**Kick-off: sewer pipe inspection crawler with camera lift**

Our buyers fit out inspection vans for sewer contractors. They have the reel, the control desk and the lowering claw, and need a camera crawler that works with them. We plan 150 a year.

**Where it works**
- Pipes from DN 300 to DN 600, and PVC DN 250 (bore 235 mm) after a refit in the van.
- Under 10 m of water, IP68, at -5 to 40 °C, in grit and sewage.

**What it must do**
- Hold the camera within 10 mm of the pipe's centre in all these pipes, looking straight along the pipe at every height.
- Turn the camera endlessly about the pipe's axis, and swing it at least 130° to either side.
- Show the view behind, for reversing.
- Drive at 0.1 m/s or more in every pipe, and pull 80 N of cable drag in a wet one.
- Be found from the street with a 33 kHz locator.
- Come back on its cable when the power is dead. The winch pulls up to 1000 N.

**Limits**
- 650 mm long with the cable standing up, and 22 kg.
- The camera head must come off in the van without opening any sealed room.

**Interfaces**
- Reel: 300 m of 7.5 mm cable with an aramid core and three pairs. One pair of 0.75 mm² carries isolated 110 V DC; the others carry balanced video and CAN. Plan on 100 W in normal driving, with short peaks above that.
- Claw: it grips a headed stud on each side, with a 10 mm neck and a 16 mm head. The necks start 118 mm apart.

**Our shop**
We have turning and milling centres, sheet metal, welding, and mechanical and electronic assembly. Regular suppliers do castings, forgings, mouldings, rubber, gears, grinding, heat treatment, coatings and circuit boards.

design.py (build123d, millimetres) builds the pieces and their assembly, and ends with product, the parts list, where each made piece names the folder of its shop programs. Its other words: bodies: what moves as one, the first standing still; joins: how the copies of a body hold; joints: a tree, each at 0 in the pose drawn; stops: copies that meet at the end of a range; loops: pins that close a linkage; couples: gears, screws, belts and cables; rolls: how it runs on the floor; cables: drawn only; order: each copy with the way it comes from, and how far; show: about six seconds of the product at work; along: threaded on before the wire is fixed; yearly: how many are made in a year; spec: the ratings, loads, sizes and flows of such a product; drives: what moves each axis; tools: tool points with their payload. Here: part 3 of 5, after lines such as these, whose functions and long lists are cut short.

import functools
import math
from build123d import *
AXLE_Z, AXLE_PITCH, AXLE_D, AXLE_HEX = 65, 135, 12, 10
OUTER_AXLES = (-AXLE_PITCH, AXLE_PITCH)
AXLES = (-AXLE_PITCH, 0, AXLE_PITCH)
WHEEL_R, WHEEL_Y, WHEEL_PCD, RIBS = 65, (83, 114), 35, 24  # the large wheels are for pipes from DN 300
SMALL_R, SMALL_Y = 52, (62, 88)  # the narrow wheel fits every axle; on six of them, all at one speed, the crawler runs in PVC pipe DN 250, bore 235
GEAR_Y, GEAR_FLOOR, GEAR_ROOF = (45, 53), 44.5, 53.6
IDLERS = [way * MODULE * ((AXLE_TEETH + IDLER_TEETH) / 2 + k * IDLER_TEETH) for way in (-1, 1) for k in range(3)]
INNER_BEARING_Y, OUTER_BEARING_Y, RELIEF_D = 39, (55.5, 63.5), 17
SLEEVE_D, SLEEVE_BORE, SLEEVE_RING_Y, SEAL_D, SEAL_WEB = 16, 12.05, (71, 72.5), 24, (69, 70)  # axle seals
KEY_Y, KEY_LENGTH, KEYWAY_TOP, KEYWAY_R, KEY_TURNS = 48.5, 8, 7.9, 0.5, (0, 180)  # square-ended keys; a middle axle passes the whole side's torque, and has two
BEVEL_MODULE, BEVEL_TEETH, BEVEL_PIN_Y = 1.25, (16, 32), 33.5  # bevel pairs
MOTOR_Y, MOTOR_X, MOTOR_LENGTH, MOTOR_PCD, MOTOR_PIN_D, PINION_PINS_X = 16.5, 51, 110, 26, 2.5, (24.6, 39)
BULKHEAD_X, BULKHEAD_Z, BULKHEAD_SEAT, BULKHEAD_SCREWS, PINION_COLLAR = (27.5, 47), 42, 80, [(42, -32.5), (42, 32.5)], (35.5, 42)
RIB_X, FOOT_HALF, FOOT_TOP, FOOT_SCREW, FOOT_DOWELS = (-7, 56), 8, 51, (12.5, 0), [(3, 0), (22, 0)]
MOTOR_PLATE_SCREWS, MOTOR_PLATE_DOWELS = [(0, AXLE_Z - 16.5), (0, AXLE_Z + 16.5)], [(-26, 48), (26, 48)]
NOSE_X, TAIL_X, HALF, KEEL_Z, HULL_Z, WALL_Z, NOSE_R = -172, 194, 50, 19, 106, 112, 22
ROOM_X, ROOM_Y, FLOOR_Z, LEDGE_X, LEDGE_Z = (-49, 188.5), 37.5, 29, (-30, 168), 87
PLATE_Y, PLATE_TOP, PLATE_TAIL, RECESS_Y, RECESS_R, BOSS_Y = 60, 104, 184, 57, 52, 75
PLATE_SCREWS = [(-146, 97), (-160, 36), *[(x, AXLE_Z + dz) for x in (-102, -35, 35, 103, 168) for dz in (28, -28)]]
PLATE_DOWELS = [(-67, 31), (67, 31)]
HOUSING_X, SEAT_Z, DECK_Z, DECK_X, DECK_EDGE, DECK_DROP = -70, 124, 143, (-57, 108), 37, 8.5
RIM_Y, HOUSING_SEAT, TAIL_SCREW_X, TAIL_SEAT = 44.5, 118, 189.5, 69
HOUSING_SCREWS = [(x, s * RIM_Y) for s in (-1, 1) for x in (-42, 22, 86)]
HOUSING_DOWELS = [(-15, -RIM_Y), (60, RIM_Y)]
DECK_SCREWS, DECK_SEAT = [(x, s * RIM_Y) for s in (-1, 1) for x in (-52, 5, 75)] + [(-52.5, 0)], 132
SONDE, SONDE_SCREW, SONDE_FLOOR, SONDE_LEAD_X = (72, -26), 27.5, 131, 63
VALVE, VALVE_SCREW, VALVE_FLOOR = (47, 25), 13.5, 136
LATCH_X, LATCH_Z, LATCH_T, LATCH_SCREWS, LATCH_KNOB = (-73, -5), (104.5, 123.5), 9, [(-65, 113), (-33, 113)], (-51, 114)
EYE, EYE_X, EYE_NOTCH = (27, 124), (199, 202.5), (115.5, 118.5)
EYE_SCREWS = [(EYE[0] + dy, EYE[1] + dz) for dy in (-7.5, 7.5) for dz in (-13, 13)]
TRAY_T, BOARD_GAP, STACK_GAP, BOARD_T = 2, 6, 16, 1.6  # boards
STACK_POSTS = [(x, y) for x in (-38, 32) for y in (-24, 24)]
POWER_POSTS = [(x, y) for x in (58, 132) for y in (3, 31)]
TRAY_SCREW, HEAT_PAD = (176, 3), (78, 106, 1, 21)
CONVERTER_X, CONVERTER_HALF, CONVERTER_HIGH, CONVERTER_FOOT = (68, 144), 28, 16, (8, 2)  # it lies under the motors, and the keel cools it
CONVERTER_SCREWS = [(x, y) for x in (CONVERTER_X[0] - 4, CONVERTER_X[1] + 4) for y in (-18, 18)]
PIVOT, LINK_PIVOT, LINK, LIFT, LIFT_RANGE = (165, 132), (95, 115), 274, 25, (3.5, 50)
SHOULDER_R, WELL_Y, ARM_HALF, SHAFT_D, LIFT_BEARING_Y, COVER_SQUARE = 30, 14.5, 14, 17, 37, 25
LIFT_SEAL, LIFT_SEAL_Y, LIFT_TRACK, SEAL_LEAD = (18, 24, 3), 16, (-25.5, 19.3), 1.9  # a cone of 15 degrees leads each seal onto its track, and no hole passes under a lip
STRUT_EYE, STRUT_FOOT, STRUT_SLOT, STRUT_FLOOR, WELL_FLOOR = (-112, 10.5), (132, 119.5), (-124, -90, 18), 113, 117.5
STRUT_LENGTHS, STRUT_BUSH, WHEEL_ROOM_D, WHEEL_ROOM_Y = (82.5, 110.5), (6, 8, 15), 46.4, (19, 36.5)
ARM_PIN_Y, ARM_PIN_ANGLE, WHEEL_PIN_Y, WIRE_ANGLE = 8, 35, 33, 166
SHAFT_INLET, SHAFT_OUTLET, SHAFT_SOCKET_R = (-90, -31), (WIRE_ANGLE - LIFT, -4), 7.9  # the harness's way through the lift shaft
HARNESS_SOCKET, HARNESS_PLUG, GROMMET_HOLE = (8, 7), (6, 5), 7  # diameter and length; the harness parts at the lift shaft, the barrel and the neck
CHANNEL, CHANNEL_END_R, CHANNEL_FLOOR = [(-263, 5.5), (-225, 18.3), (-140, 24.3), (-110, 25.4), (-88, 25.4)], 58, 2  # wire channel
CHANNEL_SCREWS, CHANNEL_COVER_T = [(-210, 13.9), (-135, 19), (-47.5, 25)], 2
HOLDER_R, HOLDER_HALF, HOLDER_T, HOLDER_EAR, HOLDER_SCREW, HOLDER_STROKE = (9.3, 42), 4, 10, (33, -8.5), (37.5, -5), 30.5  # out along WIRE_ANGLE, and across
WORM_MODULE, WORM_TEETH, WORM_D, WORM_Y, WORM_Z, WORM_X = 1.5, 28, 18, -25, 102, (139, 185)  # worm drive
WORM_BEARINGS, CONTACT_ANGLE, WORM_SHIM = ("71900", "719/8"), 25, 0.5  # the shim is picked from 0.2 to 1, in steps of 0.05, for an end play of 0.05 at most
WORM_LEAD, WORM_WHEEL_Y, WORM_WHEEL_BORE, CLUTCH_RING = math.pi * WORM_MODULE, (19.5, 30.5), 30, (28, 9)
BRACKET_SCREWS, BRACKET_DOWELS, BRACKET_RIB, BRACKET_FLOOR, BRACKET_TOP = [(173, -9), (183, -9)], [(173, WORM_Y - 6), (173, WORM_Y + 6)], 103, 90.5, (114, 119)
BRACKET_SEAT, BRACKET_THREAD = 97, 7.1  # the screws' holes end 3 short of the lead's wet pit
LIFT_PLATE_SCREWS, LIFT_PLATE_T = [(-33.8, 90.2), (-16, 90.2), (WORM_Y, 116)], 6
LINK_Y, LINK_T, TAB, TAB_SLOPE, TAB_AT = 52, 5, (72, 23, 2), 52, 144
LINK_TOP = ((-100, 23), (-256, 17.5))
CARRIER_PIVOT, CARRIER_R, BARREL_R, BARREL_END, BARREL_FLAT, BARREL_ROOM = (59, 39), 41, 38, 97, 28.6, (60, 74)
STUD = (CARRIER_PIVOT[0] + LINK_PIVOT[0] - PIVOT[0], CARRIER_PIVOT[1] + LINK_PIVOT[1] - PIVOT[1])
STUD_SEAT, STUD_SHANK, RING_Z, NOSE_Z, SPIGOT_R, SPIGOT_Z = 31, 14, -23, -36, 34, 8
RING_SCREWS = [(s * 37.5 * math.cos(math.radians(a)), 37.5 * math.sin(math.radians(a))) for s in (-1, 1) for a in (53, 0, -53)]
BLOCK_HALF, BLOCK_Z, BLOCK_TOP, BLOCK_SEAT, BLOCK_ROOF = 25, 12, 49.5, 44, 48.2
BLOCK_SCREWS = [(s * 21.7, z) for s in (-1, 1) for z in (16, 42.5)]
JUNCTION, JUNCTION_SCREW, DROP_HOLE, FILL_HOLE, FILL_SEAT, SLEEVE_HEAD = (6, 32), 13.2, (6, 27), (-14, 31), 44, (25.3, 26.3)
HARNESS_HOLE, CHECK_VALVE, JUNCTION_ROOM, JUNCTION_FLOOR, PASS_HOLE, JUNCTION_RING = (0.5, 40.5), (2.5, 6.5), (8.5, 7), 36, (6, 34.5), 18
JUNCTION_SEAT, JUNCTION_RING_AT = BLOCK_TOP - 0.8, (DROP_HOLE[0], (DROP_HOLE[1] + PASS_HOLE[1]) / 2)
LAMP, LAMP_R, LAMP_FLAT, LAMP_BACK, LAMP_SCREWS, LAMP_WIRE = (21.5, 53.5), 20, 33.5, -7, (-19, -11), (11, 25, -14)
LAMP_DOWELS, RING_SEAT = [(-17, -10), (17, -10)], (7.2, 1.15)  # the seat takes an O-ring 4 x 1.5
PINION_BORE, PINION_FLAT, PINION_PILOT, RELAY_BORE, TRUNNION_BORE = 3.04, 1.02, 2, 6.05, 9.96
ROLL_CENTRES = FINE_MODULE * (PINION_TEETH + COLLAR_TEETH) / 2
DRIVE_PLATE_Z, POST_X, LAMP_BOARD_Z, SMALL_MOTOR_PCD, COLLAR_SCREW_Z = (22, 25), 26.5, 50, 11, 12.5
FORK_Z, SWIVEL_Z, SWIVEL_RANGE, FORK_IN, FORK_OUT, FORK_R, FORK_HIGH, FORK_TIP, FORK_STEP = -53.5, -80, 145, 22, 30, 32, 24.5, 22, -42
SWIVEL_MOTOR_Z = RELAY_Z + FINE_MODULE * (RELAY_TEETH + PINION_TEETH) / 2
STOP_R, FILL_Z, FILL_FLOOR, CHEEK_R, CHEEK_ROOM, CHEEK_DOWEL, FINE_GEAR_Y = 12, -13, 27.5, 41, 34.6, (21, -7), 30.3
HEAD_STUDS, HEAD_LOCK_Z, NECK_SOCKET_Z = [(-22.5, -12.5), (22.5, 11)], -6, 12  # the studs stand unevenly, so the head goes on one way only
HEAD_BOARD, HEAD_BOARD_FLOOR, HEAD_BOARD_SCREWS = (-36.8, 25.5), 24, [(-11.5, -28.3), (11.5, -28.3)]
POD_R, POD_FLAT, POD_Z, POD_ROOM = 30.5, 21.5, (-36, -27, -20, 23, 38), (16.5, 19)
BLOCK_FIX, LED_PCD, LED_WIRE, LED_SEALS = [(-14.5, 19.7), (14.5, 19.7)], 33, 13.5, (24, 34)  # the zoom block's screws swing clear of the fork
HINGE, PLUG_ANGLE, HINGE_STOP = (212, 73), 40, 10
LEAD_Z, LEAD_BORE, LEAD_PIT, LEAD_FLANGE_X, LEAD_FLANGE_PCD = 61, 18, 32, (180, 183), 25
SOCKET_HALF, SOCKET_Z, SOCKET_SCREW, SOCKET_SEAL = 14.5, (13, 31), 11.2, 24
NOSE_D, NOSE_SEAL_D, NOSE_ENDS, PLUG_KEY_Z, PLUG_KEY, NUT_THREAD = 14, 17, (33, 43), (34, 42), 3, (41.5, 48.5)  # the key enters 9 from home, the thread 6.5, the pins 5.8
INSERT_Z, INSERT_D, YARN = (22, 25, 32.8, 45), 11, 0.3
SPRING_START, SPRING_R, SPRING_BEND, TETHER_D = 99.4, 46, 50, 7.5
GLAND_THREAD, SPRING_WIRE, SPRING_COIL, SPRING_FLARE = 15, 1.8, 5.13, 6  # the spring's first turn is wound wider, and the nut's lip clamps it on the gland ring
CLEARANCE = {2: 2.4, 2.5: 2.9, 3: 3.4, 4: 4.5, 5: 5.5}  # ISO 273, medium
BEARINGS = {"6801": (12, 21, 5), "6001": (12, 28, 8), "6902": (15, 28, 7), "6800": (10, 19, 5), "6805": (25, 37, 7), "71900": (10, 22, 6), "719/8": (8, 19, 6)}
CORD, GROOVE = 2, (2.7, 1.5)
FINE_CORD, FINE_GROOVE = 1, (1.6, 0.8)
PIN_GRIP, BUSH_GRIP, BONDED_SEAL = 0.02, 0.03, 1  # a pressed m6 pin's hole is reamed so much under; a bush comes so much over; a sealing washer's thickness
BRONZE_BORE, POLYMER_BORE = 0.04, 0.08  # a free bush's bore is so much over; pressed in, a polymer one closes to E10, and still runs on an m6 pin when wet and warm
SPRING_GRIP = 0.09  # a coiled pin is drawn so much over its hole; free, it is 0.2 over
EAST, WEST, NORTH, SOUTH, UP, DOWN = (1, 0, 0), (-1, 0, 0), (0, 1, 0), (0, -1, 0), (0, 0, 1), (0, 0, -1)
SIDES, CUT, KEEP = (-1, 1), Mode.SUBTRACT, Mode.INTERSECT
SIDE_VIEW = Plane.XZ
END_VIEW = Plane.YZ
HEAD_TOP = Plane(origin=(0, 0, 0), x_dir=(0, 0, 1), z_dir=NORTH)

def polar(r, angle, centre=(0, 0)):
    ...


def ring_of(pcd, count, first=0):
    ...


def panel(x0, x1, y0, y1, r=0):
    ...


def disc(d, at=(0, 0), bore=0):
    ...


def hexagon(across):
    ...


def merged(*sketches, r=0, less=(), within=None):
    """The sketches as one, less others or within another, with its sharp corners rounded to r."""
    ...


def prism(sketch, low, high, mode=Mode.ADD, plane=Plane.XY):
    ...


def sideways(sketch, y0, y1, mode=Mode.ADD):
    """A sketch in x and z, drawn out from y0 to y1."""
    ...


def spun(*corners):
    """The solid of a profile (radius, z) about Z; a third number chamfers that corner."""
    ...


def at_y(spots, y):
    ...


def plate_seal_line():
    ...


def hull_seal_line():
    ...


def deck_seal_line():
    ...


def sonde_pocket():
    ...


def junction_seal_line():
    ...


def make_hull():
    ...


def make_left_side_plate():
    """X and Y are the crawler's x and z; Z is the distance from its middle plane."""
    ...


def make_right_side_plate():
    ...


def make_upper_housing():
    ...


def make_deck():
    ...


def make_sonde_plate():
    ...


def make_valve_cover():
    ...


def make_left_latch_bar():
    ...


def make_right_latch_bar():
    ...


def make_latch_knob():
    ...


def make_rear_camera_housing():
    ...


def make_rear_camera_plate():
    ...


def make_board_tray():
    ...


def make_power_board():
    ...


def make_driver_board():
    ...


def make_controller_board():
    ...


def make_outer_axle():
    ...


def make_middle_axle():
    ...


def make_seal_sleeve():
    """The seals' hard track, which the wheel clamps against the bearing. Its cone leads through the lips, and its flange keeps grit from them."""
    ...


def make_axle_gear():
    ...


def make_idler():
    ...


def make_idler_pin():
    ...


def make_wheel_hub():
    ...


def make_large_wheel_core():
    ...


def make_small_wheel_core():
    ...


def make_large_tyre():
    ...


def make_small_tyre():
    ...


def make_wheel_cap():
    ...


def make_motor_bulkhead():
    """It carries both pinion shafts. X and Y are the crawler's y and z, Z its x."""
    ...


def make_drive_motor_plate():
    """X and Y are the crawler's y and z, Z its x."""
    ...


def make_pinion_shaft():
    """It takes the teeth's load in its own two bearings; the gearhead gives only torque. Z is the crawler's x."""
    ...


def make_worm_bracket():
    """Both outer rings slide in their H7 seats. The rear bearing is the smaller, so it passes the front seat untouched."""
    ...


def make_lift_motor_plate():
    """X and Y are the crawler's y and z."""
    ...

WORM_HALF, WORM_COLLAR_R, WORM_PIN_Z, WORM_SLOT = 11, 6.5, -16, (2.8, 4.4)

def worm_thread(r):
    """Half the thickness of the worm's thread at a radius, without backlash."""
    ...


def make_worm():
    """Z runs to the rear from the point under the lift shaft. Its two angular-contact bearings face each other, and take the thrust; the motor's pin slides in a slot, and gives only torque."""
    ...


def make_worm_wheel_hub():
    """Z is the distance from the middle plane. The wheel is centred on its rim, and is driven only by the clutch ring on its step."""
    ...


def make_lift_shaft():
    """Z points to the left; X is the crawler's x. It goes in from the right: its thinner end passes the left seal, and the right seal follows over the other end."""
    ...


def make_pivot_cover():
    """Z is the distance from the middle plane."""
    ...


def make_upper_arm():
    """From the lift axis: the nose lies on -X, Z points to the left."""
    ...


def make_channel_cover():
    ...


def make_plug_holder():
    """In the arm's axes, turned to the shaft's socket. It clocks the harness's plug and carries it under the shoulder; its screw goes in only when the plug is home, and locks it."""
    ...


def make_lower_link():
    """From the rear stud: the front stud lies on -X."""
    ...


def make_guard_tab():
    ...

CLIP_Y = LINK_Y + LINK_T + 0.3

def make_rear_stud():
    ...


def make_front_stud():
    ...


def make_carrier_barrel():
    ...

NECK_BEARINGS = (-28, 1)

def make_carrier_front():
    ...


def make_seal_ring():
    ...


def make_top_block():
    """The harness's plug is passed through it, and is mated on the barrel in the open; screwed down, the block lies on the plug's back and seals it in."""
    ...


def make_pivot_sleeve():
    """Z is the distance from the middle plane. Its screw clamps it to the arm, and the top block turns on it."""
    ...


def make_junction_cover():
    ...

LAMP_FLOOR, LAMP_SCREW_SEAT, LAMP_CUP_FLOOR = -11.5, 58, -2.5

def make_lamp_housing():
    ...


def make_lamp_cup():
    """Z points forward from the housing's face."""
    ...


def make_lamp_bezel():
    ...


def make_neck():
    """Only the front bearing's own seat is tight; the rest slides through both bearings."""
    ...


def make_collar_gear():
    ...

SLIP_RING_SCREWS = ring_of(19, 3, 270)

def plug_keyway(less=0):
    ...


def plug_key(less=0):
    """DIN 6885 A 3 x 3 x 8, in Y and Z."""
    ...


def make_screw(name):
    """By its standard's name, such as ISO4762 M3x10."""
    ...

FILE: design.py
@functools.cache
def make_round(*corners):
    with BuildPart() as part:
        add(spun(*corners))
    return part.part


def make_dowel(d, length):
    return make_round((0, 0), (d / 2, 0, 0.1 * d), (d / 2, length, 0.1 * d), (0, length))


def make_tube(bore, d, length):
    return make_round((bore / 2, 0), (d / 2, 0), (d / 2, length), (bore / 2, length))


def make_race(size, outer):
    """The rings of an angular-contact bearing meet at its contact angle; the outer ring's thrust face lies at Z = 0."""
    bore, d, width = BEARINGS[size]
    split = (bore + 0.32 * (d - bore)) / 2
    parting, gap = [(split, 0), (split, width)], 0.3
    if size in WORM_BEARINGS:
        thick = split + width / 2 * math.tan(math.radians(CONTACT_ANGLE))
        parting, gap = [(split, 0), (split, width / 4), (thick, 3 * width / 4), (thick, width)], 0.2
    if outer:
        return make_round((d / 2, 0, 0.3), (d / 2, width, 0.3), *[(r + gap, z) for r, z in parting[::-1]])
    return make_round((bore / 2, 0, 0.4), *parting, (bore / 2, width, 0.4))


def make_lip_seal(bore, d, width):
    """Its back lies at Z = 0; it holds the pressure that comes from +Z. Its lip is drawn free, 0.9 under the shaft."""
    r, lip, out = bore / 2, bore / 2 - 0.45, d / 2 + 0.05
    return make_round((r + 0.7, 0), (out, 0), (out, width, 0.3), (out - 1, width), (out - 1, 1), (r + 1.4, 1), (r + 1.2, 0.8 * width), (lip, 0.8 * width), (lip, 0.5 * width))


def make_twin_seal(bore, d, width):
    """Two lips, back to back: it holds pressure from both sides."""
    r, out, web = bore / 2, d / 2 + 0.05, width / 2 - 0.4
    face = [(out - 0.8, 0), (out - 0.8, web), (r + 1.2, web), (r + 1, 0.1 * width), (r, 0.1 * width), (r, 0.3 * width)]
    return make_round((out, 0, 0.3), *face, (r + 0.5, width / 2), *[(radius, width - z) for radius, z in face[::-1]], (out, width, 0.3))


def make_pull_dowel(d, length):
    return make_round((0, 0), (d / 2, 0, 0.1 * d), (d / 2, length, 0.4), (d / 3, length), (d / 3, length - d), (0, length - d))


def make_harness_socket():
    """From its mouth, which faces +Z."""
    r, length = HARNESS_SOCKET[0] / 2 - 0.03, HARNESS_SOCKET[1]
    return make_round((0, -length), (r, -length, 0.3), (r, 0), (2.5, 0), (2.5, -4.6), (0, -4.6))


def make_harness_plug():
    """Its rubber nose seals in the socket."""
    r, length = HARNESS_PLUG[0] / 2, HARNESS_PLUG[1]
    return make_round((0, -4.5), (2.6, -4.5, 0.4), (2.6, 0), (r, 0), (r, length, 0.4), (0, length))


def make_bush(bore, d, length, over=POLYMER_BORE):
    return make_tube(bore + over, d + BUSH_GRIP, length)


def make_seal_plug(cable, hole, length):
    """Before it is pressed in, its wall is a sixth thicker than the gap round the cable."""
    return make_tube(cable, hole + (hole - cable) / 6, length)


def make_flanged_bush(bore, d, length, flange, thick):
    r = (bore + POLYMER_BORE) / 2
    return make_round((r, -thick), (flange / 2, -thick), (flange / 2, 0), ((d + BUSH_GRIP) / 2, 0), ((d + BUSH_GRIP) / 2, length, 0.3), (r, length))


@functools.cache
def make_o_ring(bore, cord):
    with BuildPart() as ring:
        Torus((bore + cord) / 2, cord / 2)
    return ring.part


@functools.cache
def make_cord(line, cord):
    path = line().faces()[0].outer_wire()
    with BuildPart() as ring:
        add(Solid.sweep(Face(Wire.make_circle(cord / 2, Plane(origin=path @ 0, x_dir=UP, z_dir=path % 0))), path))
    return ring.part


@functools.cache
def make_key():
    with BuildPart() as key:
        prism(panel(-2, 2, -KEY_LENGTH / 2, KEY_LENGTH / 2), 0, 4, plane=END_VIEW)
        chamfer(key.edges().filter_by(Axis.Z), 0.2)
    return key.part


@functools.cache
def make_clip():
    with BuildPart() as clip:
        prism(merged(disc(12, bore=6), less=[panel(0, 7, -2.6, 2.6)]), 0, 0.7)
    return clip.part


@functools.cache
def make_standoff(length):
    with BuildPart() as post:
        prism(hexagon(5.5), 0, length)
        prism(disc(3), -6, 0)
        prism(disc(3), length - 5.2, length, CUT)
    return post.part


SONDE_COIL = Pos(*SONDE, SONDE_FLOOR + 6)
SONDE_LEADS = [(SONDE_LEAD_X, SONDE[1] + 0.8 * s) for s in SIDES]


@functools.cache
def make_sonde_coil():
    """Both poles of its core turn up to the plastic plate, so the field leaves the metal deck."""
    with BuildPart() as coil:
        prism(disc(9), -11, 11, plane=END_VIEW)
        sideways(merged(panel(-19, 19, -3, 5.9), less=[panel(-13, 13, 3, 6)]), -3, 3)
    return coil.part


@functools.cache
def make_sonde_potting():
    with BuildPart() as resin:
        prism(sonde_pocket(), SONDE_FLOOR, DECK_Z - 0.3)
        add(SONDE_COIL * make_sonde_coil(), mode=CUT)
        for at in SONDE_LEADS:
            prism(disc(1.1, at), SONDE_FLOOR, SONDE_FLOOR + 3, CUT)
    return resin.part


@functools.cache
def make_heat_pad():
    with BuildPart() as pad:
        prism(panel(*HEAT_PAD), 0, BOARD_GAP)
    return pad.part


@functools.cache
def make_converter():
    (front, back), (ear, thick) = CONVERTER_X, CONVERTER_FOOT
    with BuildPart() as case:
        prism(panel(front - ear, back + ear, -CONVERTER_HALF, CONVERTER_HALF, 3), 0, thick)
        prism(panel(front, back, -CONVERTER_HALF, CONVERTER_HALF, 2), 0, CONVERTER_HIGH)
        for at in CONVERTER_SCREWS:
            prism(disc(CLEARANCE[3], at), 0, thick, CUT)
    return case.part


MOTORS = {  # diameter, lengths of its four sections from the shaft's end back, pilot, shaft, screw and its places
    "drive": (32, (12, 40, 49, 9), (17.95, 2), (8, 16), 3, ring_of(MOTOR_PCD, 4, 45)),
    "lift": (22, (36, 2, 36, 4), (9.97, 1), (6, 19), 2, ring_of(17, 3, 60)),
    "camera": (16, (21, 4, 16, 4), (5.97, 1), (3, 7.3), 2, ring_of(SMALL_MOTOR_PCD, 2)),
}
CROSS_HOLES = {"drive": MOTOR_X - PINION_PINS_X[1], "lift": PIVOT[0] + WORM_PIN_Z - WORM_X[0] + LIFT_PLATE_T}


@functools.cache
def make_gearmotor(kind):
    d, lengths, (pilot, proud), (shaft, _), m, spots = MOTORS[kind]
    with BuildPart() as case:
        z = 0
        for length, less in zip(lengths, (0, 1, 0.4, 3)):
            prism(disc(d - less), z - length, z)
            z -= length
        prism(disc(pilot), 0, proud)
        prism(disc(shaft + 0.06), -6.1, proud, CUT)
        for at in spots:
            prism(disc(m, at), -2.2 * m, 0, CUT)
    return case.part


@functools.cache
def make_motor_shaft(kind):
    d, length = MOTORS[kind][3]
    with BuildPart() as shaft:
        add(spun((0, -6), (d / 2, -6), (d / 2, length, 0.3), (0, length)))
        if kind in CROSS_HOLES:
            prism(disc(MOTOR_PIN_D, (0, CROSS_HOLES[kind])), -d, d, CUT, END_VIEW)
        else:
            prism(panel(PINION_FLAT - 0.02, d, -d, d), 3.2, length, CUT)
    return shaft.part


def bevel_teeth(count, mate, first):
    """Straight teeth that run to the cone's apex at the origin."""
    m, cone = BEVEL_MODULE, math.atan2(count, mate)
    reach, virtual = m * math.hypot(count, mate) / 2, m * count / 2 / math.cos(cone)
    base = virtual * math.cos(math.radians(20))
    involute = lambda r: math.sqrt(max(r * r / base ** 2 - 1, 0)) - math.acos(min(base / r, 1))
    half = lambda r: r * ((math.pi * m / 4 - 0.08) / virtual + involute(virtual) - involute(r))
    flank = [(half(virtual + k * m), k * m) for k in (-1.6, -0.5, 0.25, 1)]
    section = [Vector((reach * math.sin(cone) + h * math.cos(cone), t, reach * math.cos(cone) - h * math.sin(cone))) for t, h in flank + [(-t, h) for t, h in flank[::-1]]]
    tooth = Solid.make_loft([Wire.make_polygon([p * f for p in section]) for f in (0.995, 0.7)], ruled=True)
    add([Rot(0, 0, first + 360 * k / count) * tooth for k in range(count)])


@functools.cache
def make_bevel_wheel():
    end = INNER_BEARING_Y - MOTOR_Y
    with BuildPart() as gear:
        add(spun((6.01, 9), (12.6, 9), (13.2, 7.8), (19.3, 11.4), (18.4, 13.2), (10, 13.2), (10, end - 2), (7.3, end - 2), (7.3, end), (6.01, end)))
        bevel_teeth(*BEVEL_TEETH[::-1], 0)
        prism(disc(4, (0, BEVEL_PIN_Y - MOTOR_Y)), -11, 11, CUT, SIDE_VIEW)
    return gear.part

@functools.cache
def make_bevel_pinion():
    with BuildPart() as gear:
        add(spun((4.005, 14.2), (5.9, 14.2), (8.6, 20.7), (7, 21.5), (7, BULKHEAD_X[0]), (4.005, BULKHEAD_X[0])))
        bevel_teeth(*BEVEL_TEETH, 180 / BEVEL_TEETH[0])
        prism(disc(MOTOR_PIN_D, (0, PINION_PINS_X[0])), -8, 8, CUT, END_VIEW)
    return gear.part


def worm_wheel_gap(across):
    """The gap under the wheel's centre, in a plane beside its middle: each flank is the path that the worm's thread rolls out there."""
    centres, pitch, high = PIVOT[1] - WORM_Z, WORM_MODULE * WORM_TEETH / 2, math.sqrt((WORM_D / 2 + 1.25 * WORM_MODULE) ** 2 - across ** 2)
    flanks = []
    for s in SIDES:
        thread_at = lambda h: s * worm_thread(math.hypot(h, across)) + WORM_LEAD * math.atan2(across, h) / math.tau
        flank = []
        for h in (high + (WORM_D / 2 - WORM_MODULE - high) * k / 4 for k in range(5)):
            touch = (WORM_D / 2 - h) * 0.02 / (thread_at(h + 0.01) - thread_at(h - 0.01))
            flank.append(Vector(touch, h - centres).rotate(Axis.Z, math.degrees((thread_at(h) - touch) / pitch)))
        flanks += [flank[0].normalized() * (centres - high - 0.01), *flank][::s]
    return Wire.make_polygon([corner + (0, 0, across) for corner in flanks])


@functools.cache
def make_worm_wheel():
    """Throated, so it touches the worm along lines. Z runs outward from the middle of the teeth."""
    half, r, rim = (WORM_WHEEL_Y[1] - WORM_WHEEL_Y[0]) / 2, WORM_WHEEL_BORE / 2, WORM_MODULE * (WORM_TEETH / 2 + 1)
    gap = Solid.make_loft([worm_wheel_gap((half + 0.1) * k / 2) for k in range(-2, 3)])
    with BuildPart() as wheel:
        add(spun((r, -half, 0.4), (rim, -half), (rim, half), (r, half, 0.4)))
        Torus(PIVOT[1] - WORM_Z, WORM_D / 2 - 0.8 * WORM_MODULE, mode=CUT)
        add([Rot(0, 0, 360 * k / WORM_TEETH) * gap for k in range(WORM_TEETH)], mode=CUT)
    return wheel.part


@functools.cache
def make_gas_cylinder():
    with BuildPart() as tube:
        add(spun((0, 2), (3.5, 2), (3.5, 9), (7.5, 9, 1.5), (7.5, 68, 1), (3.03, 68), (3.03, 20), (0, 20)))
        prism(disc(11), -7.9, 7.9, plane=END_VIEW)
        prism(disc(STRUT_BUSH[1]), -8, 8, CUT, END_VIEW)
    return tube.part


@functools.cache
def make_gas_rod():
    with BuildPart() as rod:
        prism(disc(6), 2, 56)
        prism(disc(11), -7.9, 7.9, plane=END_VIEW)
        prism(disc(STRUT_BUSH[1]), -8, 8, CUT, END_VIEW)
    return rod.part


@functools.cache
def make_slip_ring():
    with BuildPart() as case:
        add(spun((4.05, -2.8), (6.22, -2.8), (6.22, 0), (12, 0), (12, 2), (6.22, 2), (6.22, 18), (0, 18), (0, 6.1), (4.05, 6.1)))
        for at in SLIP_RING_SCREWS:
            prism(disc(2.4, at), 0, 2, CUT)
    return case.part


@functools.cache
def make_slip_ring_rotor():
    with BuildPart() as rotor:
        add(spun((0, -9), (3.98, -9, 0.3), (3.98, 6), (0, 6)))
        prism(panel(-1.4, 1.4, -5, -1.7), -9, -4, CUT)
    return rotor.part


@functools.cache
def make_zoom_block():
    with BuildPart() as block:
        prism(panel(-POD_ROOM[0], POD_ROOM[0] - 3, -18.8, 18.8, 4.3), 8, 28)
        prism(panel(-11, 11, -15, 15, 3), -19, 8)
        add(spun((0, -19), (9.7, -19), (9.7, -31.5), (8, -31.5), (7, -30), (0, -30)))
        for at in BLOCK_FIX:
            prism(disc(2, at), -POD_ROOM[0], 4 - POD_ROOM[0], CUT, END_VIEW)
    return block.part


@functools.cache
def make_led_ring():
    with BuildPart() as ring:
        prism(disc(38.3, bore=20.4), 0, 4)
        for at in ring_of(LED_PCD, 6, 30):
            prism(disc(5, at), -7.5, 0)
    return ring.part


CONTACTS = [(0, 0), *ring_of(7, 5, 180)]


@functools.cache
def make_pin_insert():
    """Its flange is caught between socket and block, and its rib lies in the socket's keyway."""
    floor, seat, face, _ = INSERT_Z
    with BuildPart() as insert:
        add(spun((6, floor), (9, floor), (9, seat), (NOSE_D / 2, seat), (NOSE_D / 2, face), (0, face), (0, seat + 1), (6, seat + 1)))
        prism(merged(plug_keyway(0.03), less=[disc(NOSE_D - 1)]), seat, face)
        for at in CONTACTS:
            prism(disc(1.5, at), face, face + 6)
    return insert.part


@functools.cache
def make_socket_insert():
    with BuildPart() as insert:
        prism(disc(INSERT_D - 0.06), NOSE_ENDS[0], INSERT_Z[3])
        prism(plug_key(-0.04), NOSE_D / 2 - 2, NOSE_D / 2, CUT, END_VIEW)
        for at in CONTACTS:
            prism(disc(1.55, at), NOSE_ENDS[0], NOSE_ENDS[0] + 7, CUT)
    return insert.part


@functools.cache
def make_plug_key():
    with BuildPart() as key:
        prism(plug_key(), NOSE_D / 2 - 2, NOSE_D / 2 - 2 + PLUG_KEY, plane=END_VIEW)
    return key.part


def spring_line(s):
    """The bend spring's centre line at the length s, and its way across."""
    a = max(s - 6, 0) / SPRING_R
    return Vector(0, SPRING_R * (1 - math.cos(a)), SPRING_START + min(s, 6) + SPRING_R * math.sin(a)), Vector(0, math.cos(a), -math.sin(a))


SPRING_LENGTH = 6 + SPRING_R * math.radians(SPRING_BEND)


@functools.cache
def make_bend_spring():
    """Its first turn lies flat, then draws in and rises over its own end."""
    turns, wire, flat, points = 19, SPRING_WIRE, SPRING_WIRE / 2, []
    first = [*[(k / 16, SPRING_FLARE, flat) for k in range(10)], (10 / 16, 5.9, flat), (11 / 16, 5.65, flat), (12 / 16, 5.35, flat + 0.1), (13 / 16, SPRING_COIL, flat + 0.45), (14 / 16, SPRING_COIL, flat + 1), (15 / 16, SPRING_COIL, flat + 1.5)]
    rest = [(1 + k / 8, SPRING_COIL, flat + wire + (SPRING_LENGTH - wire) * k / 8 / turns) for k in range(8 * turns + 1)]
    for turn, coil, along in first + rest:
        centre, across = spring_line(along)
        points.append(centre + (Vector(EAST) * math.cos(turn * math.tau) + across * math.sin(turn * math.tau)) * coil)
    path = Wire(Edge.make_spline(points))
    with BuildPart() as spring:
        add(Solid.sweep(Face(Wire.make_circle(wire / 2, Plane(origin=path @ 0, z_dir=path % 0))), path, is_frenet=True))
    return spring.part


# ================================================================ places
def facing(at, way, x=None):
    return (Plane(origin=at, x_dir=x, z_dir=way) if x else Plane(origin=at, z_dir=way)).location


def side(s, x, y, z, turn=0):
    """On the left (s = -1) or right side, y from the middle plane, Z outward, X turned up from the rear."""
    dx, dz = polar(1, turn)
    return facing((x, s * y, z), (0, s, 0), (dx, 0, dz))


def world(place, *at):
    return tuple(round(v, 3) for v in (place * Pos(*at)).position)


def heading(place, *way):
    return tuple(round(v, 4) for v in (place * Pos(*way)).position - place.position)


def axle_place(s, x, y=0, turn=0):
    return side(s, x, y, AXLE_Z, turn)


ALL_AXLES = [(s, x) for s in SIDES for x in AXLES]
END_AXLES = [(s, x) for s in SIDES for x in OUTER_AXLES]
MIDDLE_AXLES = [(s, 0) for s in SIDES]
ALL_IDLERS = [(s, x) for s in SIDES for x in IDLERS]
OVER = Rot(180, 0, 0)
ARM = side(-1, PIVOT[0], 0, PIVOT[1], -LIFT)
SHAFT, HOLDER = side(-1, PIVOT[0], 0, PIVOT[1]), ARM * Rot(0, 0, WIRE_ANGLE)
LINKS = [side(-1, LINK_PIVOT[0], LINK_Y if s < 0 else -LINK_Y - LINK_T, LINK_PIVOT[1], -LIFT) for s in SIDES]
NOSE_PIN, STRUT_PIN, FOOT_PIN = world(ARM, -LINK, 0, 0), world(ARM, *STRUT_EYE, 0), (STRUT_FOOT[0], 0, STRUT_FOOT[1])
STRUT_WAY = (Vector(FOOT_PIN) - Vector(STRUT_PIN)).normalized()
CARRIER = facing((NOSE_PIN[0] - CARRIER_PIVOT[0], 0, NOSE_PIN[2] - CARRIER_PIVOT[1]), EAST, NORTH)
FORK = CARRIER * Pos(0, 0, FORK_Z)
POD = FORK * Pos(0, 0, SWIVEL_Z)
STUD_PIN = world(CARRIER, 0, STUD[1], STUD[0])
PLUG = facing((HINGE[0], 0, HINGE[1]), (polar(1, PLUG_ANGLE)[0], 0, polar(1, PLUG_ANGLE)[1]), NORTH)
ALONG = facing((0, 0, 0), EAST, NORTH)
WORM = facing((PIVOT[0], WORM_Y, WORM_Z), EAST, UP)
LIFT_MOTOR = facing((WORM_X[0] - LIFT_PLATE_T, WORM_Y, WORM_Z), EAST, UP)
DRIVE_MOTORS = [facing((MOTOR_X, s * MOTOR_Y, AXLE_Z), WEST, UP) for s in SIDES]
PINION_SHAFTS = [facing((0, s * MOTOR_Y, AXLE_Z), EAST, UP) for s in SIDES]
LEAD_FLANGE = Pos(0, 0, LEAD_Z) * ALONG
ROLL_MOTOR = CARRIER * Pos(0, -ROLL_CENTRES, DRIVE_PLATE_Z[1]) * OVER
SWIVEL_MOTOR = FORK * facing((3 - FORK_OUT, 0, SWIVEL_MOTOR_Z), WEST, NORTH)
LAMP_BARS = [CARRIER, CARRIER * Rot(0, 0, 180)]
LAMPS = [bar * Pos(s * LAMP[0], LAMP[1], RING_Z) * OVER * Rot(0, 0, 90) for bar in LAMP_BARS for s in SIDES]
BOARD_Z = LEDGE_Z + TRAY_T + BOARD_GAP
UPPER_BOARD_Z = BOARD_Z + BOARD_T + STACK_GAP
MOTION_BOARD = FORK * facing((HEAD_BOARD[1], 0, HEAD_BOARD[0]), EAST, NORTH)
HARNESS_JOINTS = [SHAFT * facing((*polar(SHAFT_SOCKET_R, SHAFT_OUTLET[0]), SHAFT_OUTLET[1]), (*polar(1, SHAFT_OUTLET[0]), 0)), CARRIER * facing(*at_y([DROP_HOLE], BARREL_FLAT), NORTH), FORK * Pos(0, 0, NECK_SOCKET_Z) * OVER]


def on_fork(s, out, z, turn=0):
    """On an arm of the fork, Z outward, X turned up from the rear."""
    x, _, high = world(FORK, 0, 0, z)
    return side(s, x, out, high, turn)


def tab_place(s):
    (x0, y0), (x1, y1) = LINK_TOP
    edge = math.degrees(math.atan2(y0 - y1, x0 - x1))
    inset = TAB[2] * math.sin(math.radians(TAB_SLOPE))
    seat = LINKS[s > 0] * Pos(-TAB_AT, y0 + (y1 - y0) * (-TAB_AT - x0) / (x1 - x0), LINK_T - inset if s < 0 else inset) * Rot(0, 0, edge)
    return seat * Rot(0, 90 + 90 * s, 0) * Rot(TAB_SLOPE - 90, 0, 0)


# piece: its size in the standard
SCREWS = {
    "Side plate screw": "ISO4762 M3x10", "Housing screw": "ISO4762 M4x20", "Tail screw": "ISO4762 M4x45", "Deck screw": "ISO4762 M4x16", "Sonde plate screw": "ISO10642 M2.5x8",
    "Valve cover screw": "ISO10642 M2.5x6", "Latch screw": "ISO4762 M5x10", "Rear camera screw": "ISO10642 M2.5x14", "Board screw": "ISO4762 M3x6", "Tray screw": "ISO4762 M3x6",
    "Axle screw, thread lock": "ISO4762 M5x10", "Wheel screw, thread lock": "ISO4762 M5x16", "Drive motor screw, thread lock": "ISO10642 M3x10", "Bulkhead screw": "ISO4762 M4x45",
    "Bulkhead foot screw": "ISO4762 M4x16", "Motor plate screw, thread lock": "ISO4762 M4x12", "Converter screw": "ISO4762 M3x6", "Channel cover screw": "ISO10642 M2x6", "Lead flange screw": "ISO4762 M3x8",
    "Bracket screw": "ISO4762 M4x16", "Lift plate screw": "ISO4762 M3x12", "Lift motor screw, thread lock": "ISO4762 M2x6", "Pivot cover screw": "ISO4762 M2.5x6",
    "Carrier screw": "ISO4762 M3x30", "Seal ring screw": "ISO4762 M2.5x8", "Top block screw": "ISO4762 M3x20", "Junction screw": "ISO7380 M2.5x5", "Carrier fill screw": "ISO4762 M4x8",
    "Lamp housing screw": "ISO4762 M3x30", "Lamp screw": "ISO10642 M3x10", "Head lock screw, thread lock": "ISO4027 M4x10", "Collar set screw, thread lock": "ISO4026 M3x5", "Camera motor screw, thread lock": "ISO10642 M2x6",
    "Slip ring screw": "ISO4762 M2x5", "Lamp board screw": "ISO4762 M3x6", "Cheek screw, thread lock": "ISO10642 M3x16", "Motion board screw": "ISO4762 M2x6", "Pod face screw": "ISO4762 M2.5x16",
    "Pod cap screw": "ISO4762 M2.5x12", "Zoom block screw": "ISO10642 M2x8", "Lug screw, thread lock": "ISO4762 M4x20", "Socket screw": "ISO4762 M2.5x8", "Carrier pivot screw, thread lock": "ISO7380 M5x20",
    "Plug holder screw, thread lock": "ISO4762 M3x16",
}
SEALING_SCREWS = ("Lamp screw", "Cheek screw, thread lock", "Zoom block screw")  # these pass into dry rooms
DOWELS = {"Plate dowel": (4, 10), "Housing dowel": (4, 10), "Bracket dowel": (4, 10), "Cheek dowel": (2.5, 6), "Strut pin": (6, 28), "Motor plate dowel": (3, 8), "Lamp dowel": (3, 8), "Relay pin": (6, 10),
          "Swivel stop pin": (2.5, 6), "Hinge pin": (8, 16), "Drive plate dowel": (4, 24), "Rotor pin": (2.5, 10)}
HARD_PINS = {"Hinge stop pin": (4, 14)}
CROSS_PINS = {"Pinion pin": (MOTOR_PIN_D, 14), "Bevel pin": (4, 20), "Worm pin": (MOTOR_PIN_D, 12), "Worm wheel pin": (4, 28), "Arm pin": (4, 40)}
O_RINGS = {"Pivot cover ring": (25.5, 1.5), "Carrier ring": (64.5, 2), "Neck ring": (27.5, 1.5), "Lamp ring": (27.5, 1.5), "Lamp glass ring": (27, 1), "Trunnion ring": (10, 1.5), "Sleeve ring": (10, 1), "Lead flange ring": (15.5, 1.5), "Lamp lead ring": (4, 1.5),
           "Fill hole ring": (4, 1.5), "Plug ring": (15, 1), "Plug body ring": (16, 1.5), "Socket ring": (SOCKET_SEAL - 1, 1), "Rear camera ring": (17, 1), "LED front ring": (LED_SEALS[0] - 1, 1),
           "LED back ring": (LED_SEALS[1] - 1, 1), "Junction ring": (JUNCTION_RING - 1, 1)}
RACES = {"Hull bearing": "6801", "Plate bearing": "6001", "Pinion front bearing": "6001", "Pinion rear bearing": "6801", "Worm front bearing": WORM_BEARINGS[0], "Worm rear bearing": WORM_BEARINGS[1],
         "Lift bearing": "6902", "Neck bearing": "6805", "Swivel bearing": "6800"}


def screw(name):
    return make_screw(SCREWS[name])


def dowel(name):
    return make_dowel(*(DOWELS | HARD_PINS)[name])


def cross_pin(name):
    d, length = CROSS_PINS[name]
    r = (d + SPRING_GRIP) / 2
    return make_round((0.22 * d, 0), (r, 0, 0.1 * d), (r, length, 0.1 * d), (0.22 * d, length))


def o_ring(name):
    return make_o_ring(*O_RINGS[name])


def inner(name):
    return make_race(RACES[name], False)


def outer(name):
    return make_race(RACES[name], True)


if __name__ == "__main__":
    sink, fine_sink = GROOVE[1] - CORD / 2, FINE_GROOVE[1] - FINE_CORD / 2
    sides_at = lambda spots, y: [side(s, x, y, z) for s in SIDES for x, z in spots]
    lift_bearings, neck_bearings = sides_at([PIVOT], LIFT_BEARING_Y), [CARRIER * Pos(0, 0, z) for z in NECK_BEARINGS]
    swivel_bearings = [on_fork(s, FORK_OUT - 5, SWIVEL_Z) for s in SIDES]
    worm_front, worm_rear = WORM * Pos(0, 0, WORM_X[0] + WORM_SHIM - PIVOT[0]), WORM * Pos(0, 0, WORM_X[1] - PIVOT[0]) * OVER
    link_pivots = [LINK_PIVOT, (STUD_PIN[0], STUD_PIN[2])]
    lead_holes = [bar * facing((s * LAMP_WIRE[0], LAMP_FLAT - RING_SEAT[1], LAMP_WIRE[2]), NORTH) for bar in LAMP_BARS for s in SIDES]
    fill_holes = [CARRIER * facing(*at_y([FILL_HOLE], BARREL_FLAT - 0.2), SOUTH), FORK * facing((0, FILL_FLOOR - 11.5, FILL_Z), SOUTH)]
    cheeks, camera_shafts = [FORK, FORK * Rot(0, 0, 180)], [ROLL_MOTOR * Rot(0, 0, 90), SWIVEL_MOTOR * Rot(0, 0, -90)]
    assembly = Compound(children=[
        Location() * make_hull(),  # Hull-1
        side(-1, 0, 0, 0) * make_left_side_plate(),  # Left side plate-1
        side(1, 0, 0, 0) * make_right_side_plate(),  # Right side plate-1
        *[side(-1, 0, -s * (HALF + sink), 0) * make_cord(plate_seal_line, CORD) for s in SIDES],  # Side plate cord
        *[at * screw("Side plate screw") for at in sides_at(PLATE_SCREWS, RECESS_Y - 3.2)],  # Side plate screw
        *[at * dowel("Plate dowel") for at in sides_at(PLATE_DOWELS, HALF - 5)],  # Plate dowel
        Pos(0, 0, HULL_Z - sink) * make_cord(hull_seal_line, CORD),  # Hull cord-1
        Location() * make_upper_housing(),  # Upper housing-1
        *[Pos(*at, HULL_Z - 5) * dowel("Housing dowel") for at in HOUSING_DOWELS],  # Housing dowel
        *[Pos(*at, HOUSING_SEAT) * screw("Housing screw") for at in HOUSING_SCREWS],  # Housing screw
        *[Pos(TAIL_SCREW_X, s * RIM_Y, TAIL_SEAT) * OVER * screw("Tail screw") for s in SIDES],  # Tail screw
        Pos(0, 0, SEAT_Z - sink) * make_cord(deck_seal_line, CORD),  # Deck cord-1
        Location() * make_deck(),  # Deck-1
        *[Pos(*at, DECK_SEAT) * screw("Deck screw") for at in DECK_SCREWS],  # Deck screw
        SONDE_COIL * make_sonde_coil(),  # Sonde coil-1
        Location() * make_sonde_potting(),  # Sonde potting-1
        Pos(*SONDE, DECK_Z) * make_sonde_plate(),  # Sonde plate-1
        *[Pos(SONDE[0] + s * SONDE_SCREW, SONDE[1], DECK_Z + 3) * screw("Sonde plate screw") for s in SIDES],  # Sonde plate screw
        Pos(*VALVE, VALVE_FLOOR + BONDED_SEAL) * make_round((1, -8), (3, -8, 0.5), (3, 0), (5, 0), (5, 1), (4.2, 1), (4.2, 3), (2.5, 3), (2.5, 5.5), (1, 5.5)),  # Fill valve-1
        *[at * make_tube(6.05, 10, BONDED_SEAL) for at in (Pos(*VALVE, VALVE_FLOOR), FORK * facing((0, FILL_FLOOR, FILL_Z), NORTH))],  # Fill seal
        Pos(*VALVE, DECK_Z) * make_valve_cover(),  # Valve cover-1
        *[Pos(VALVE[0] + s * VALVE_SCREW, VALVE[1], DECK_Z + 3) * screw("Valve cover screw") for s in SIDES],  # Valve cover screw
        side(-1, 0, HALF, 0) * make_left_latch_bar(),  # Left latch bar-1
        side(1, 0, HALF, 0) * make_right_latch_bar(),  # Right latch bar-1
        *[at * screw("Latch screw") for at in sides_at(LATCH_SCREWS, HALF + LATCH_T - 5)],  # Latch screw
        *[at * make_latch_knob() for at in sides_at([LATCH_KNOB], HALF + LATCH_T)],  # Latch knob
        Location() * make_rear_camera_housing(),  # Rear camera housing-1
        *[facing((x, *EYE), EAST) * o_ring("Rear camera ring") for x in (TAIL_X + fine_sink, EYE_X[0] - fine_sink)],  # Rear camera ring
        facing((EYE_X[0], *EYE), EAST) * make_round((0, -15), (5, -15), (5, -5), (5.97, -5), (5.97, 0), (3, 0), (2, -1), (0, -1)),  # Rear camera-1
        facing((EYE_X[0] + 0.1, *EYE), EAST) * make_round((0, 0), (7.5, 0), (7.5, 2), (0, 2)),  # Rear window-1
        Pos(EYE_X[0], 0, 0) * ALONG * make_rear_camera_plate(),  # Rear camera plate-1
        *[facing((EYE_X[1], *at), EAST) * screw("Rear camera screw") for at in EYE_SCREWS],  # Rear camera screw
        # boards
        Pos(0, 0, FLOOR_Z) * make_converter(),  # Converter-1
        *[Pos(*at, FLOOR_Z + CONVERTER_FOOT[1]) * screw("Converter screw") for at in CONVERTER_SCREWS],  # Converter screw
        Pos(0, 0, LEDGE_Z) * make_board_tray(),  # Board tray-1
        *[Pos(*at, LEDGE_Z) * OVER * make_round((1.5, -0.9), (2.1, -0.9), (2.1, 0), (3.15, 0), (3.15, 1.5), (1.5, 1.5)) for at in POWER_POSTS],  # Tray nut
        Pos(0, 0, LEDGE_Z + TRAY_T) * make_heat_pad(),  # Heat pad-1
        Pos(*TRAY_SCREW, LEDGE_Z + TRAY_T) * screw("Tray screw"),  # Tray screw-1
        *[Pos(*at, LEDGE_Z + TRAY_T) * make_standoff(BOARD_GAP) for at in STACK_POSTS + POWER_POSTS],  # Board post
        *[Pos(*at, BOARD_Z + BOARD_T) * make_standoff(STACK_GAP) for at in STACK_POSTS],  # Stack post
        Pos(0, 0, BOARD_Z) * make_power_board(),  # Power board-1
        Pos(0, 0, BOARD_Z) * make_driver_board(),  # Motor driver board-1
        Pos(0, 0, UPPER_BOARD_Z) * make_controller_board(),  # Controller board-1
        *[Pos(*at, z + BOARD_T) * screw("Board screw") for posts, z in ((POWER_POSTS, BOARD_Z), (STACK_POSTS, UPPER_BOARD_Z)) for at in posts],  # Board screw
        # running gear
        *[axle_place(s, x) * make_outer_axle() for s, x in END_AXLES],  # Outer axle
        *[axle_place(s, 0) * make_middle_axle() for s in SIDES],  # Middle axle
        *[axle_place(s, x) * make_axle_gear() for s, x in ALL_AXLES],  # Axle gear
        *[axle_place(s, x, KEY_Y, turn) * Pos(AXLE_D / 2 - 2.5, 0, 0) * make_key() for turn, axles in zip(KEY_TURNS, (ALL_AXLES, MIDDLE_AXLES)) for s, x in axles],  # Axle key
        *[axle_place(s, x, INNER_BEARING_Y) * inner("Hull bearing") for s, x in ALL_AXLES],  # Hull bearing inner
        *[axle_place(s, x, INNER_BEARING_Y) * outer("Hull bearing") for s, x in ALL_AXLES],  # Hull bearing outer
        *[axle_place(s, x, OUTER_BEARING_Y[0]) * inner("Plate bearing") for s, x in ALL_AXLES],  # Plate bearing inner
        *[axle_place(s, x, OUTER_BEARING_Y[0]) * outer("Plate bearing") for s, x in ALL_AXLES],  # Plate bearing outer
        *[axle_place(s, x, y) * way * make_lip_seal(SLEEVE_D, SEAL_D, 5) for y, way in zip(SEAL_WEB, (OVER, Location())) for s, x in ALL_AXLES],  # Axle seal
        *[axle_place(s, x) * make_seal_sleeve() for s, x in ALL_AXLES],  # Seal sleeve
        *[axle_place(s, x, sum(SLEEVE_RING_Y) / 2) * o_ring("Sleeve ring") for s, x in ALL_AXLES],  # Sleeve ring
        *[side(s, x, 0, AXLE_Z) * make_idler_pin() for s, x in ALL_IDLERS],  # Idler pin
        *[side(s, x, GEAR_Y[0], AXLE_Z) * make_bush(8, 10, 8, BRONZE_BORE) for s, x in ALL_IDLERS],  # Idler bush
        *[side(s, x, 0, AXLE_Z) * make_idler() for s, x in ALL_IDLERS],  # Idler
        *[axle_place(s, x) * make_wheel_hub() for s, x in END_AXLES],  # Wheel hub
        *[axle_place(s, x, SMALL_Y[1]) * make_tube(5.3, 15, 1.2) for s, x in END_AXLES],  # Hub washer
        *[axle_place(s, x, SMALL_Y[1] + (1.2 if x else 1.5)) * screw("Axle screw, thread lock") for s, x in ALL_AXLES],  # Axle screw, thread lock
        *[axle_place(s, x) * make_large_wheel_core() for s, x in END_AXLES],  # Large wheel core
        *[axle_place(s, x, WHEEL_Y[0]) * make_large_tyre() for s, x in END_AXLES],  # Large tyre
        *[axle_place(s, x, WHEEL_Y[1] - 5.5) * Pos(*at) * screw("Wheel screw, thread lock") for s, x in END_AXLES for at in ring_of(WHEEL_PCD, 3, 180)],  # Wheel screw, thread lock
        *[axle_place(s, 0) * make_small_wheel_core() for s in SIDES],  # Small wheel core
        *[axle_place(s, 0, SMALL_Y[0], 5) * make_small_tyre() for s in SIDES],  # Small tyre
        *[axle_place(s, 0, SMALL_Y[1]) * make_wheel_cap() for s in SIDES],  # Wheel cap
        *[axle_place(s, 0, MOTOR_Y) * make_bevel_wheel() for s in SIDES],  # Bevel wheel
        *[Pos(0, s * BEVEL_PIN_Y, AXLE_Z - 10) * cross_pin("Bevel pin") for s in SIDES],  # Bevel pin
        *[at * make_bevel_pinion() for at in PINION_SHAFTS],  # Bevel pinion
        *[at * make_pinion_shaft() for at in PINION_SHAFTS],  # Pinion shaft
        *[at * Pos(0, 0, BULKHEAD_X[0]) * inner("Pinion front bearing") for at in PINION_SHAFTS],  # Pinion front bearing inner
        *[at * Pos(0, 0, BULKHEAD_X[0]) * outer("Pinion front bearing") for at in PINION_SHAFTS],  # Pinion front bearing outer
        *[at * Pos(0, 0, PINION_COLLAR[1]) * inner("Pinion rear bearing") for at in PINION_SHAFTS],  # Pinion rear bearing inner
        *[at * Pos(0, 0, PINION_COLLAR[1]) * outer("Pinion rear bearing") for at in PINION_SHAFTS],  # Pinion rear bearing outer
        *[Pos(x, s * MOTOR_Y, AXLE_Z - 7) * cross_pin("Pinion pin") for s in SIDES for x in PINION_PINS_X],  # Pinion pin
        ALONG * make_motor_bulkhead(),  # Motor bulkhead-1
        *[Pos(*at, BULKHEAD_SEAT) * screw("Bulkhead screw") for at in BULKHEAD_SCREWS],  # Bulkhead screw
        Pos(*FOOT_SCREW, FOOT_TOP) * screw("Bulkhead foot screw"),  # Bulkhead foot screw-1
        *[Pos(*at, FOOT_TOP - 16) * make_pull_dowel(6, 16) for at in FOOT_DOWELS],  # Bulkhead dowel
        ALONG * make_drive_motor_plate(),  # Drive motor plate-1
        *[ALONG * Pos(*at, BULKHEAD_X[1] - 5) * dowel("Motor plate dowel") for at in MOTOR_PLATE_DOWELS],  # Motor plate dowel
        *[ALONG * Pos(*at, MOTOR_X) * screw("Motor plate screw, thread lock") for at in MOTOR_PLATE_SCREWS],  # Motor plate screw, thread lock
        *[at * make_gearmotor("drive") for at in DRIVE_MOTORS],  # Drive motor
        *[at * make_motor_shaft("drive") for at in DRIVE_MOTORS],  # Drive motor shaft
        *[motor * Pos(*at, MOTOR_X - BULKHEAD_X[1]) * screw("Drive motor screw, thread lock") for motor in DRIVE_MOTORS for at in MOTORS["drive"][5]],  # Drive motor screw, thread lock
        # lift
        Location() * make_worm_bracket(),  # Worm bracket-1
        *[Pos(*at, BRACKET_SEAT) * screw("Bracket screw") for at in BRACKET_SCREWS],  # Bracket screw
        *[Pos(*at, BRACKET_FLOOR - 10) * dowel("Bracket dowel") for at in BRACKET_DOWELS],  # Bracket dowel
        WORM * make_worm(),  # Worm-1
        WORM * facing((-6, 0, WORM_PIN_Z), EAST) * cross_pin("Worm pin"),  # Worm pin-1
        worm_front * inner("Worm front bearing"),  # Worm front bearing inner-1
        worm_front * outer("Worm front bearing"),  # Worm front bearing outer-1
        worm_rear * inner("Worm rear bearing"),  # Worm rear bearing inner-1
        worm_rear * outer("Worm rear bearing"),  # Worm rear bearing outer-1
        worm_front * OVER * make_tube(16, 21.9, WORM_SHIM),  # Worm shim-1
        Pos(WORM_X[0] - LIFT_PLATE_T, 0, 0) * ALONG * make_lift_motor_plate(),  # Lift motor plate-1
        *[facing((WORM_X[0] - LIFT_PLATE_T, *at), WEST) * screw("Lift plate screw") for at in LIFT_PLATE_SCREWS],  # Lift plate screw
        LIFT_MOTOR * make_gearmotor("lift"),  # Lift motor-1
        LIFT_MOTOR * make_motor_shaft("lift"),  # Lift motor shaft-1
        *[LIFT_MOTOR * Pos(*at, 2.5) * screw("Lift motor screw, thread lock") for at in MOTORS["lift"][5]],  # Lift motor screw, thread lock
        SHAFT * make_lift_shaft(),  # Lift shaft-1
        SHAFT * Pos(0, 0, -WORM_Y) * make_worm_wheel(),  # Worm wheel-1
        SHAFT * make_worm_wheel_hub(),  # Worm wheel hub-1
        SHAFT * Pos(0, 0, WORM_WHEEL_Y[0]) * make_tube(CLUTCH_RING[0] - 0.06, WORM_WHEEL_BORE + 0.06, CLUTCH_RING[1]),  # Lift clutch ring-1
        Pos(PIVOT[0], -WHEEL_PIN_Y, PIVOT[1] - 14) * cross_pin("Worm wheel pin"),  # Worm wheel pin-1
        *[at * inner("Lift bearing") for at in lift_bearings],  # Lift bearing inner
        *[at * outer("Lift bearing") for at in lift_bearings],  # Lift bearing outer
        *[at * make_twin_seal(LIFT_SEAL[0] - 0.03, *LIFT_SEAL[1:]) for at in sides_at([PIVOT], LIFT_SEAL_Y)],  # Lift seal
        side(1, PIVOT[0], 19.5, PIVOT[1]) * make_tube(22, 27.95, 6),  # Lift potentiometer-1
        side(1, PIVOT[0], 19.7, PIVOT[1]) * make_tube(LIFT_SEAL[0] + 0.02, 21.9, 5.6),  # Lift potentiometer wiper-1

        *[at * make_pivot_cover() for at in sides_at([PIVOT], 0)],  # Pivot cover
        *[at * o_ring("Pivot cover ring") for at in sides_at([PIVOT], 47)],  # Pivot cover ring
        *[cover * Pos(*at) * screw("Pivot cover screw") for cover in sides_at([PIVOT], HALF + 1.2) for at in ring_of(COVER_SQUARE * math.sqrt(2), 4, 45)],  # Pivot cover screw
        ARM * make_upper_arm(),  # Upper arm-1
        HOLDER * make_plug_holder(),  # Plug holder-1
        HOLDER * Pos(*HOLDER_SCREW, CHANNEL_FLOOR - HOLDER_T) * OVER * screw("Plug holder screw, thread lock"),  # Plug holder screw, thread lock-1
        ARM * Pos(0, 0, -ARM_HALF) * make_channel_cover(),  # Channel cover-1
        *[ARM * Pos(*at, -ARM_HALF) * OVER * screw("Channel cover screw") for at in CHANNEL_SCREWS],  # Channel cover screw
        ARM * facing((*polar(-12.5, ARM_PIN_ANGLE), ARM_PIN_Y), (*polar(1, ARM_PIN_ANGLE), 0)) * cross_pin("Arm pin"),  # Arm pin-1
        facing(STRUT_PIN, STRUT_WAY, NORTH) * make_gas_cylinder(),  # Gas spring-1
        facing(FOOT_PIN, -STRUT_WAY, NORTH) * make_gas_rod(),  # Gas spring rod-1
        *[at * make_bush(*STRUT_BUSH) for at in (side(1, x, -STRUT_BUSH[2] / 2, z) for x, _, z in (STRUT_PIN, FOOT_PIN))],  # Strut bush
        ARM * Pos(*STRUT_EYE, -ARM_HALF) * dowel("Strut pin"),  # Strut pin-1
        side(1, STRUT_FOOT[0], -12, STRUT_FOOT[1]) * make_pull_dowel(6, 36),  # Strut foot pin-1
        *[at * make_lower_link() for at in LINKS],  # Lower link
        *[tab_place(s) * make_guard_tab() for s in SIDES],  # Guard tab
        *[at * make_flanged_bush(8, 10, LINK_T, 15, 1) for at in sides_at(link_pivots, LINK_Y)],  # Link bush
        *[at * make_rear_stud() for at in sides_at(link_pivots[:1], 0)],  # Rear stud
        *[at * make_front_stud() for at in sides_at(link_pivots[1:], 0)],  # Front stud
        *[at * Rot(0, 0, 180) * make_clip() for at in sides_at(link_pivots, CLIP_Y + 0.05)],  # Link clip
        # carrier
        CARRIER * make_carrier_barrel(),  # Carrier barrel-1
        CARRIER * make_carrier_front(),  # Carrier front-1
        CARRIER * Pos(0, 0, 3.85) * o_ring("Carrier ring"),  # Carrier ring-1
        *[CARRIER * Pos(*at, RING_Z) * OVER * screw("Carrier screw") for at in RING_SCREWS],  # Carrier screw
        CARRIER * Pos(0, 0, NOSE_Z) * make_twin_seal(28, 38, 7),  # Neck seal-1
        CARRIER * make_seal_ring(),  # Seal ring-1
        *[CARRIER * Pos(*at, NOSE_Z - 2.5) * OVER * screw("Seal ring screw") for at in ring_of(47, 6)],  # Seal ring screw
        CARRIER * make_top_block(),  # Top block-1
        *[CARRIER * facing(at, NORTH) * screw("Top block screw") for at in at_y(BLOCK_SCREWS, BLOCK_SEAT)],  # Top block screw
        SHAFT * facing((*polar(4, SHAFT_INLET[0]), SHAFT_INLET[1]), (*polar(1, SHAFT_INLET[0]), 0)) * make_seal_plug(2.5, GROMMET_HOLE, 3.2),  # Harness grommet-1
        CARRIER * Pos(*HARNESS_HOLE, 43) * make_seal_plug(2.5, GROMMET_HOLE, 4.5),  # Junction grommet-1
        CARRIER * facing(*at_y([JUNCTION_RING_AT], BARREL_FLAT + fine_sink), NORTH) * o_ring("Junction ring"),  # Junction ring-1
        CARRIER * HEAD_TOP.offset(JUNCTION_SEAT - fine_sink).location * make_cord(junction_seal_line, FINE_CORD),  # Junction cord-1
        *[at * make_harness_socket() for at in HARNESS_JOINTS],  # Harness socket
        *[at * make_harness_plug() for at in HARNESS_JOINTS],  # Harness plug
        *[at * make_tube(0.8, CHECK_VALVE[0] + 0.04, CHECK_VALVE[1]) for at in fill_holes],  # Fill check valve
        CARRIER * facing(*at_y([FILL_HOLE], BARREL_FLAT + RING_SEAT[1] / 2), NORTH) * o_ring("Fill hole ring"),  # Fill hole ring-1
        CARRIER * facing(*at_y([FILL_HOLE], FILL_SEAT), NORTH) * make_tube(4.05, 7, BONDED_SEAL),  # Carrier fill seal-1
        CARRIER * facing(*at_y([FILL_HOLE], FILL_SEAT + BONDED_SEAL), NORTH) * screw("Carrier fill screw"),  # Carrier fill screw-1
        CARRIER * facing(*at_y([JUNCTION], JUNCTION_SEAT), NORTH, UP) * make_junction_cover(),  # Junction cover-1
        *[CARRIER * facing((JUNCTION[0], JUNCTION_SEAT + 1, JUNCTION[1] + s * JUNCTION_SCREW), NORTH) * screw("Junction screw") for s in SIDES],  # Junction screw
        *[at * make_bush(8, 10, 10) for at in sides_at([NOSE_PIN[::2]], BLOCK_HALF - 10.3)],  # Carrier bush
        *[at * make_pivot_sleeve() for at in sides_at([NOSE_PIN[::2]], 0)],  # Pivot sleeve
        *[at * screw("Carrier pivot screw, thread lock") for at in sides_at([NOSE_PIN[::2]], SLEEVE_HEAD[1])],  # Carrier pivot screw, thread lock
        *[at * make_lamp_housing() for at in LAMP_BARS],  # Lamp housing
        *[bar * facing((0, LAMP_SCREW_SEAT, z), NORTH) * screw("Lamp housing screw") for bar in LAMP_BARS for z in LAMP_SCREWS],  # Lamp housing screw
        *[bar * facing(at, NORTH) * dowel("Lamp dowel") for bar in LAMP_BARS for at in at_y(LAMP_DOWELS, LAMP_FLAT - 5)],  # Lamp dowel
        *[at * Pos(0, 0, RING_SEAT[1] / 2) * o_ring("Lamp lead ring") for at in lead_holes],  # Lamp lead ring
        *[at * Pos(0, 0, -3) * make_seal_plug(1.2, 3, 3) for at in lead_holes],  # Lamp lead grommet
        *[at * make_lamp_cup() for at in LAMPS],  # Lamp cup
        *[at * Pos(0, 0, -3) * o_ring("Lamp ring") for at in LAMPS],  # Lamp ring
        *[at * Pos(0, 0, RING_Z - LAMP_BACK) * OVER * screw("Lamp screw") for at in LAMPS],  # Lamp screw
        *[at * make_round((0, -2.5), (6, -2.5), (6, 0), (12.4, 8.5), (12.4, 10), (11.4, 10), (3.5, 1), (0, 2.5)) for at in LAMPS],  # Lamp LED
        *[at * Pos(0, 0, 10.6) * o_ring("Lamp glass ring") for at in LAMPS],  # Lamp glass ring
        *[at * Pos(0, 0, 11) * make_round((0, 0), (15, 0), (15, 3), (0, 3)) for at in LAMPS],  # Lamp glass
        *[at * make_lamp_bezel() for at in LAMPS],  # Lamp bezel
        *[at * inner("Neck bearing") for at in neck_bearings],  # Neck bearing inner
        *[at * outer("Neck bearing") for at in neck_bearings],  # Neck bearing outer
        CARRIER * make_neck(),  # Neck-1
        CARRIER * Rot(0, 0, -90) * make_collar_gear(),  # Collar gear-1
        CARRIER * facing((0, 16.5, COLLAR_SCREW_Z), NORTH) * screw("Collar set screw, thread lock"),  # Collar set screw, thread lock-1
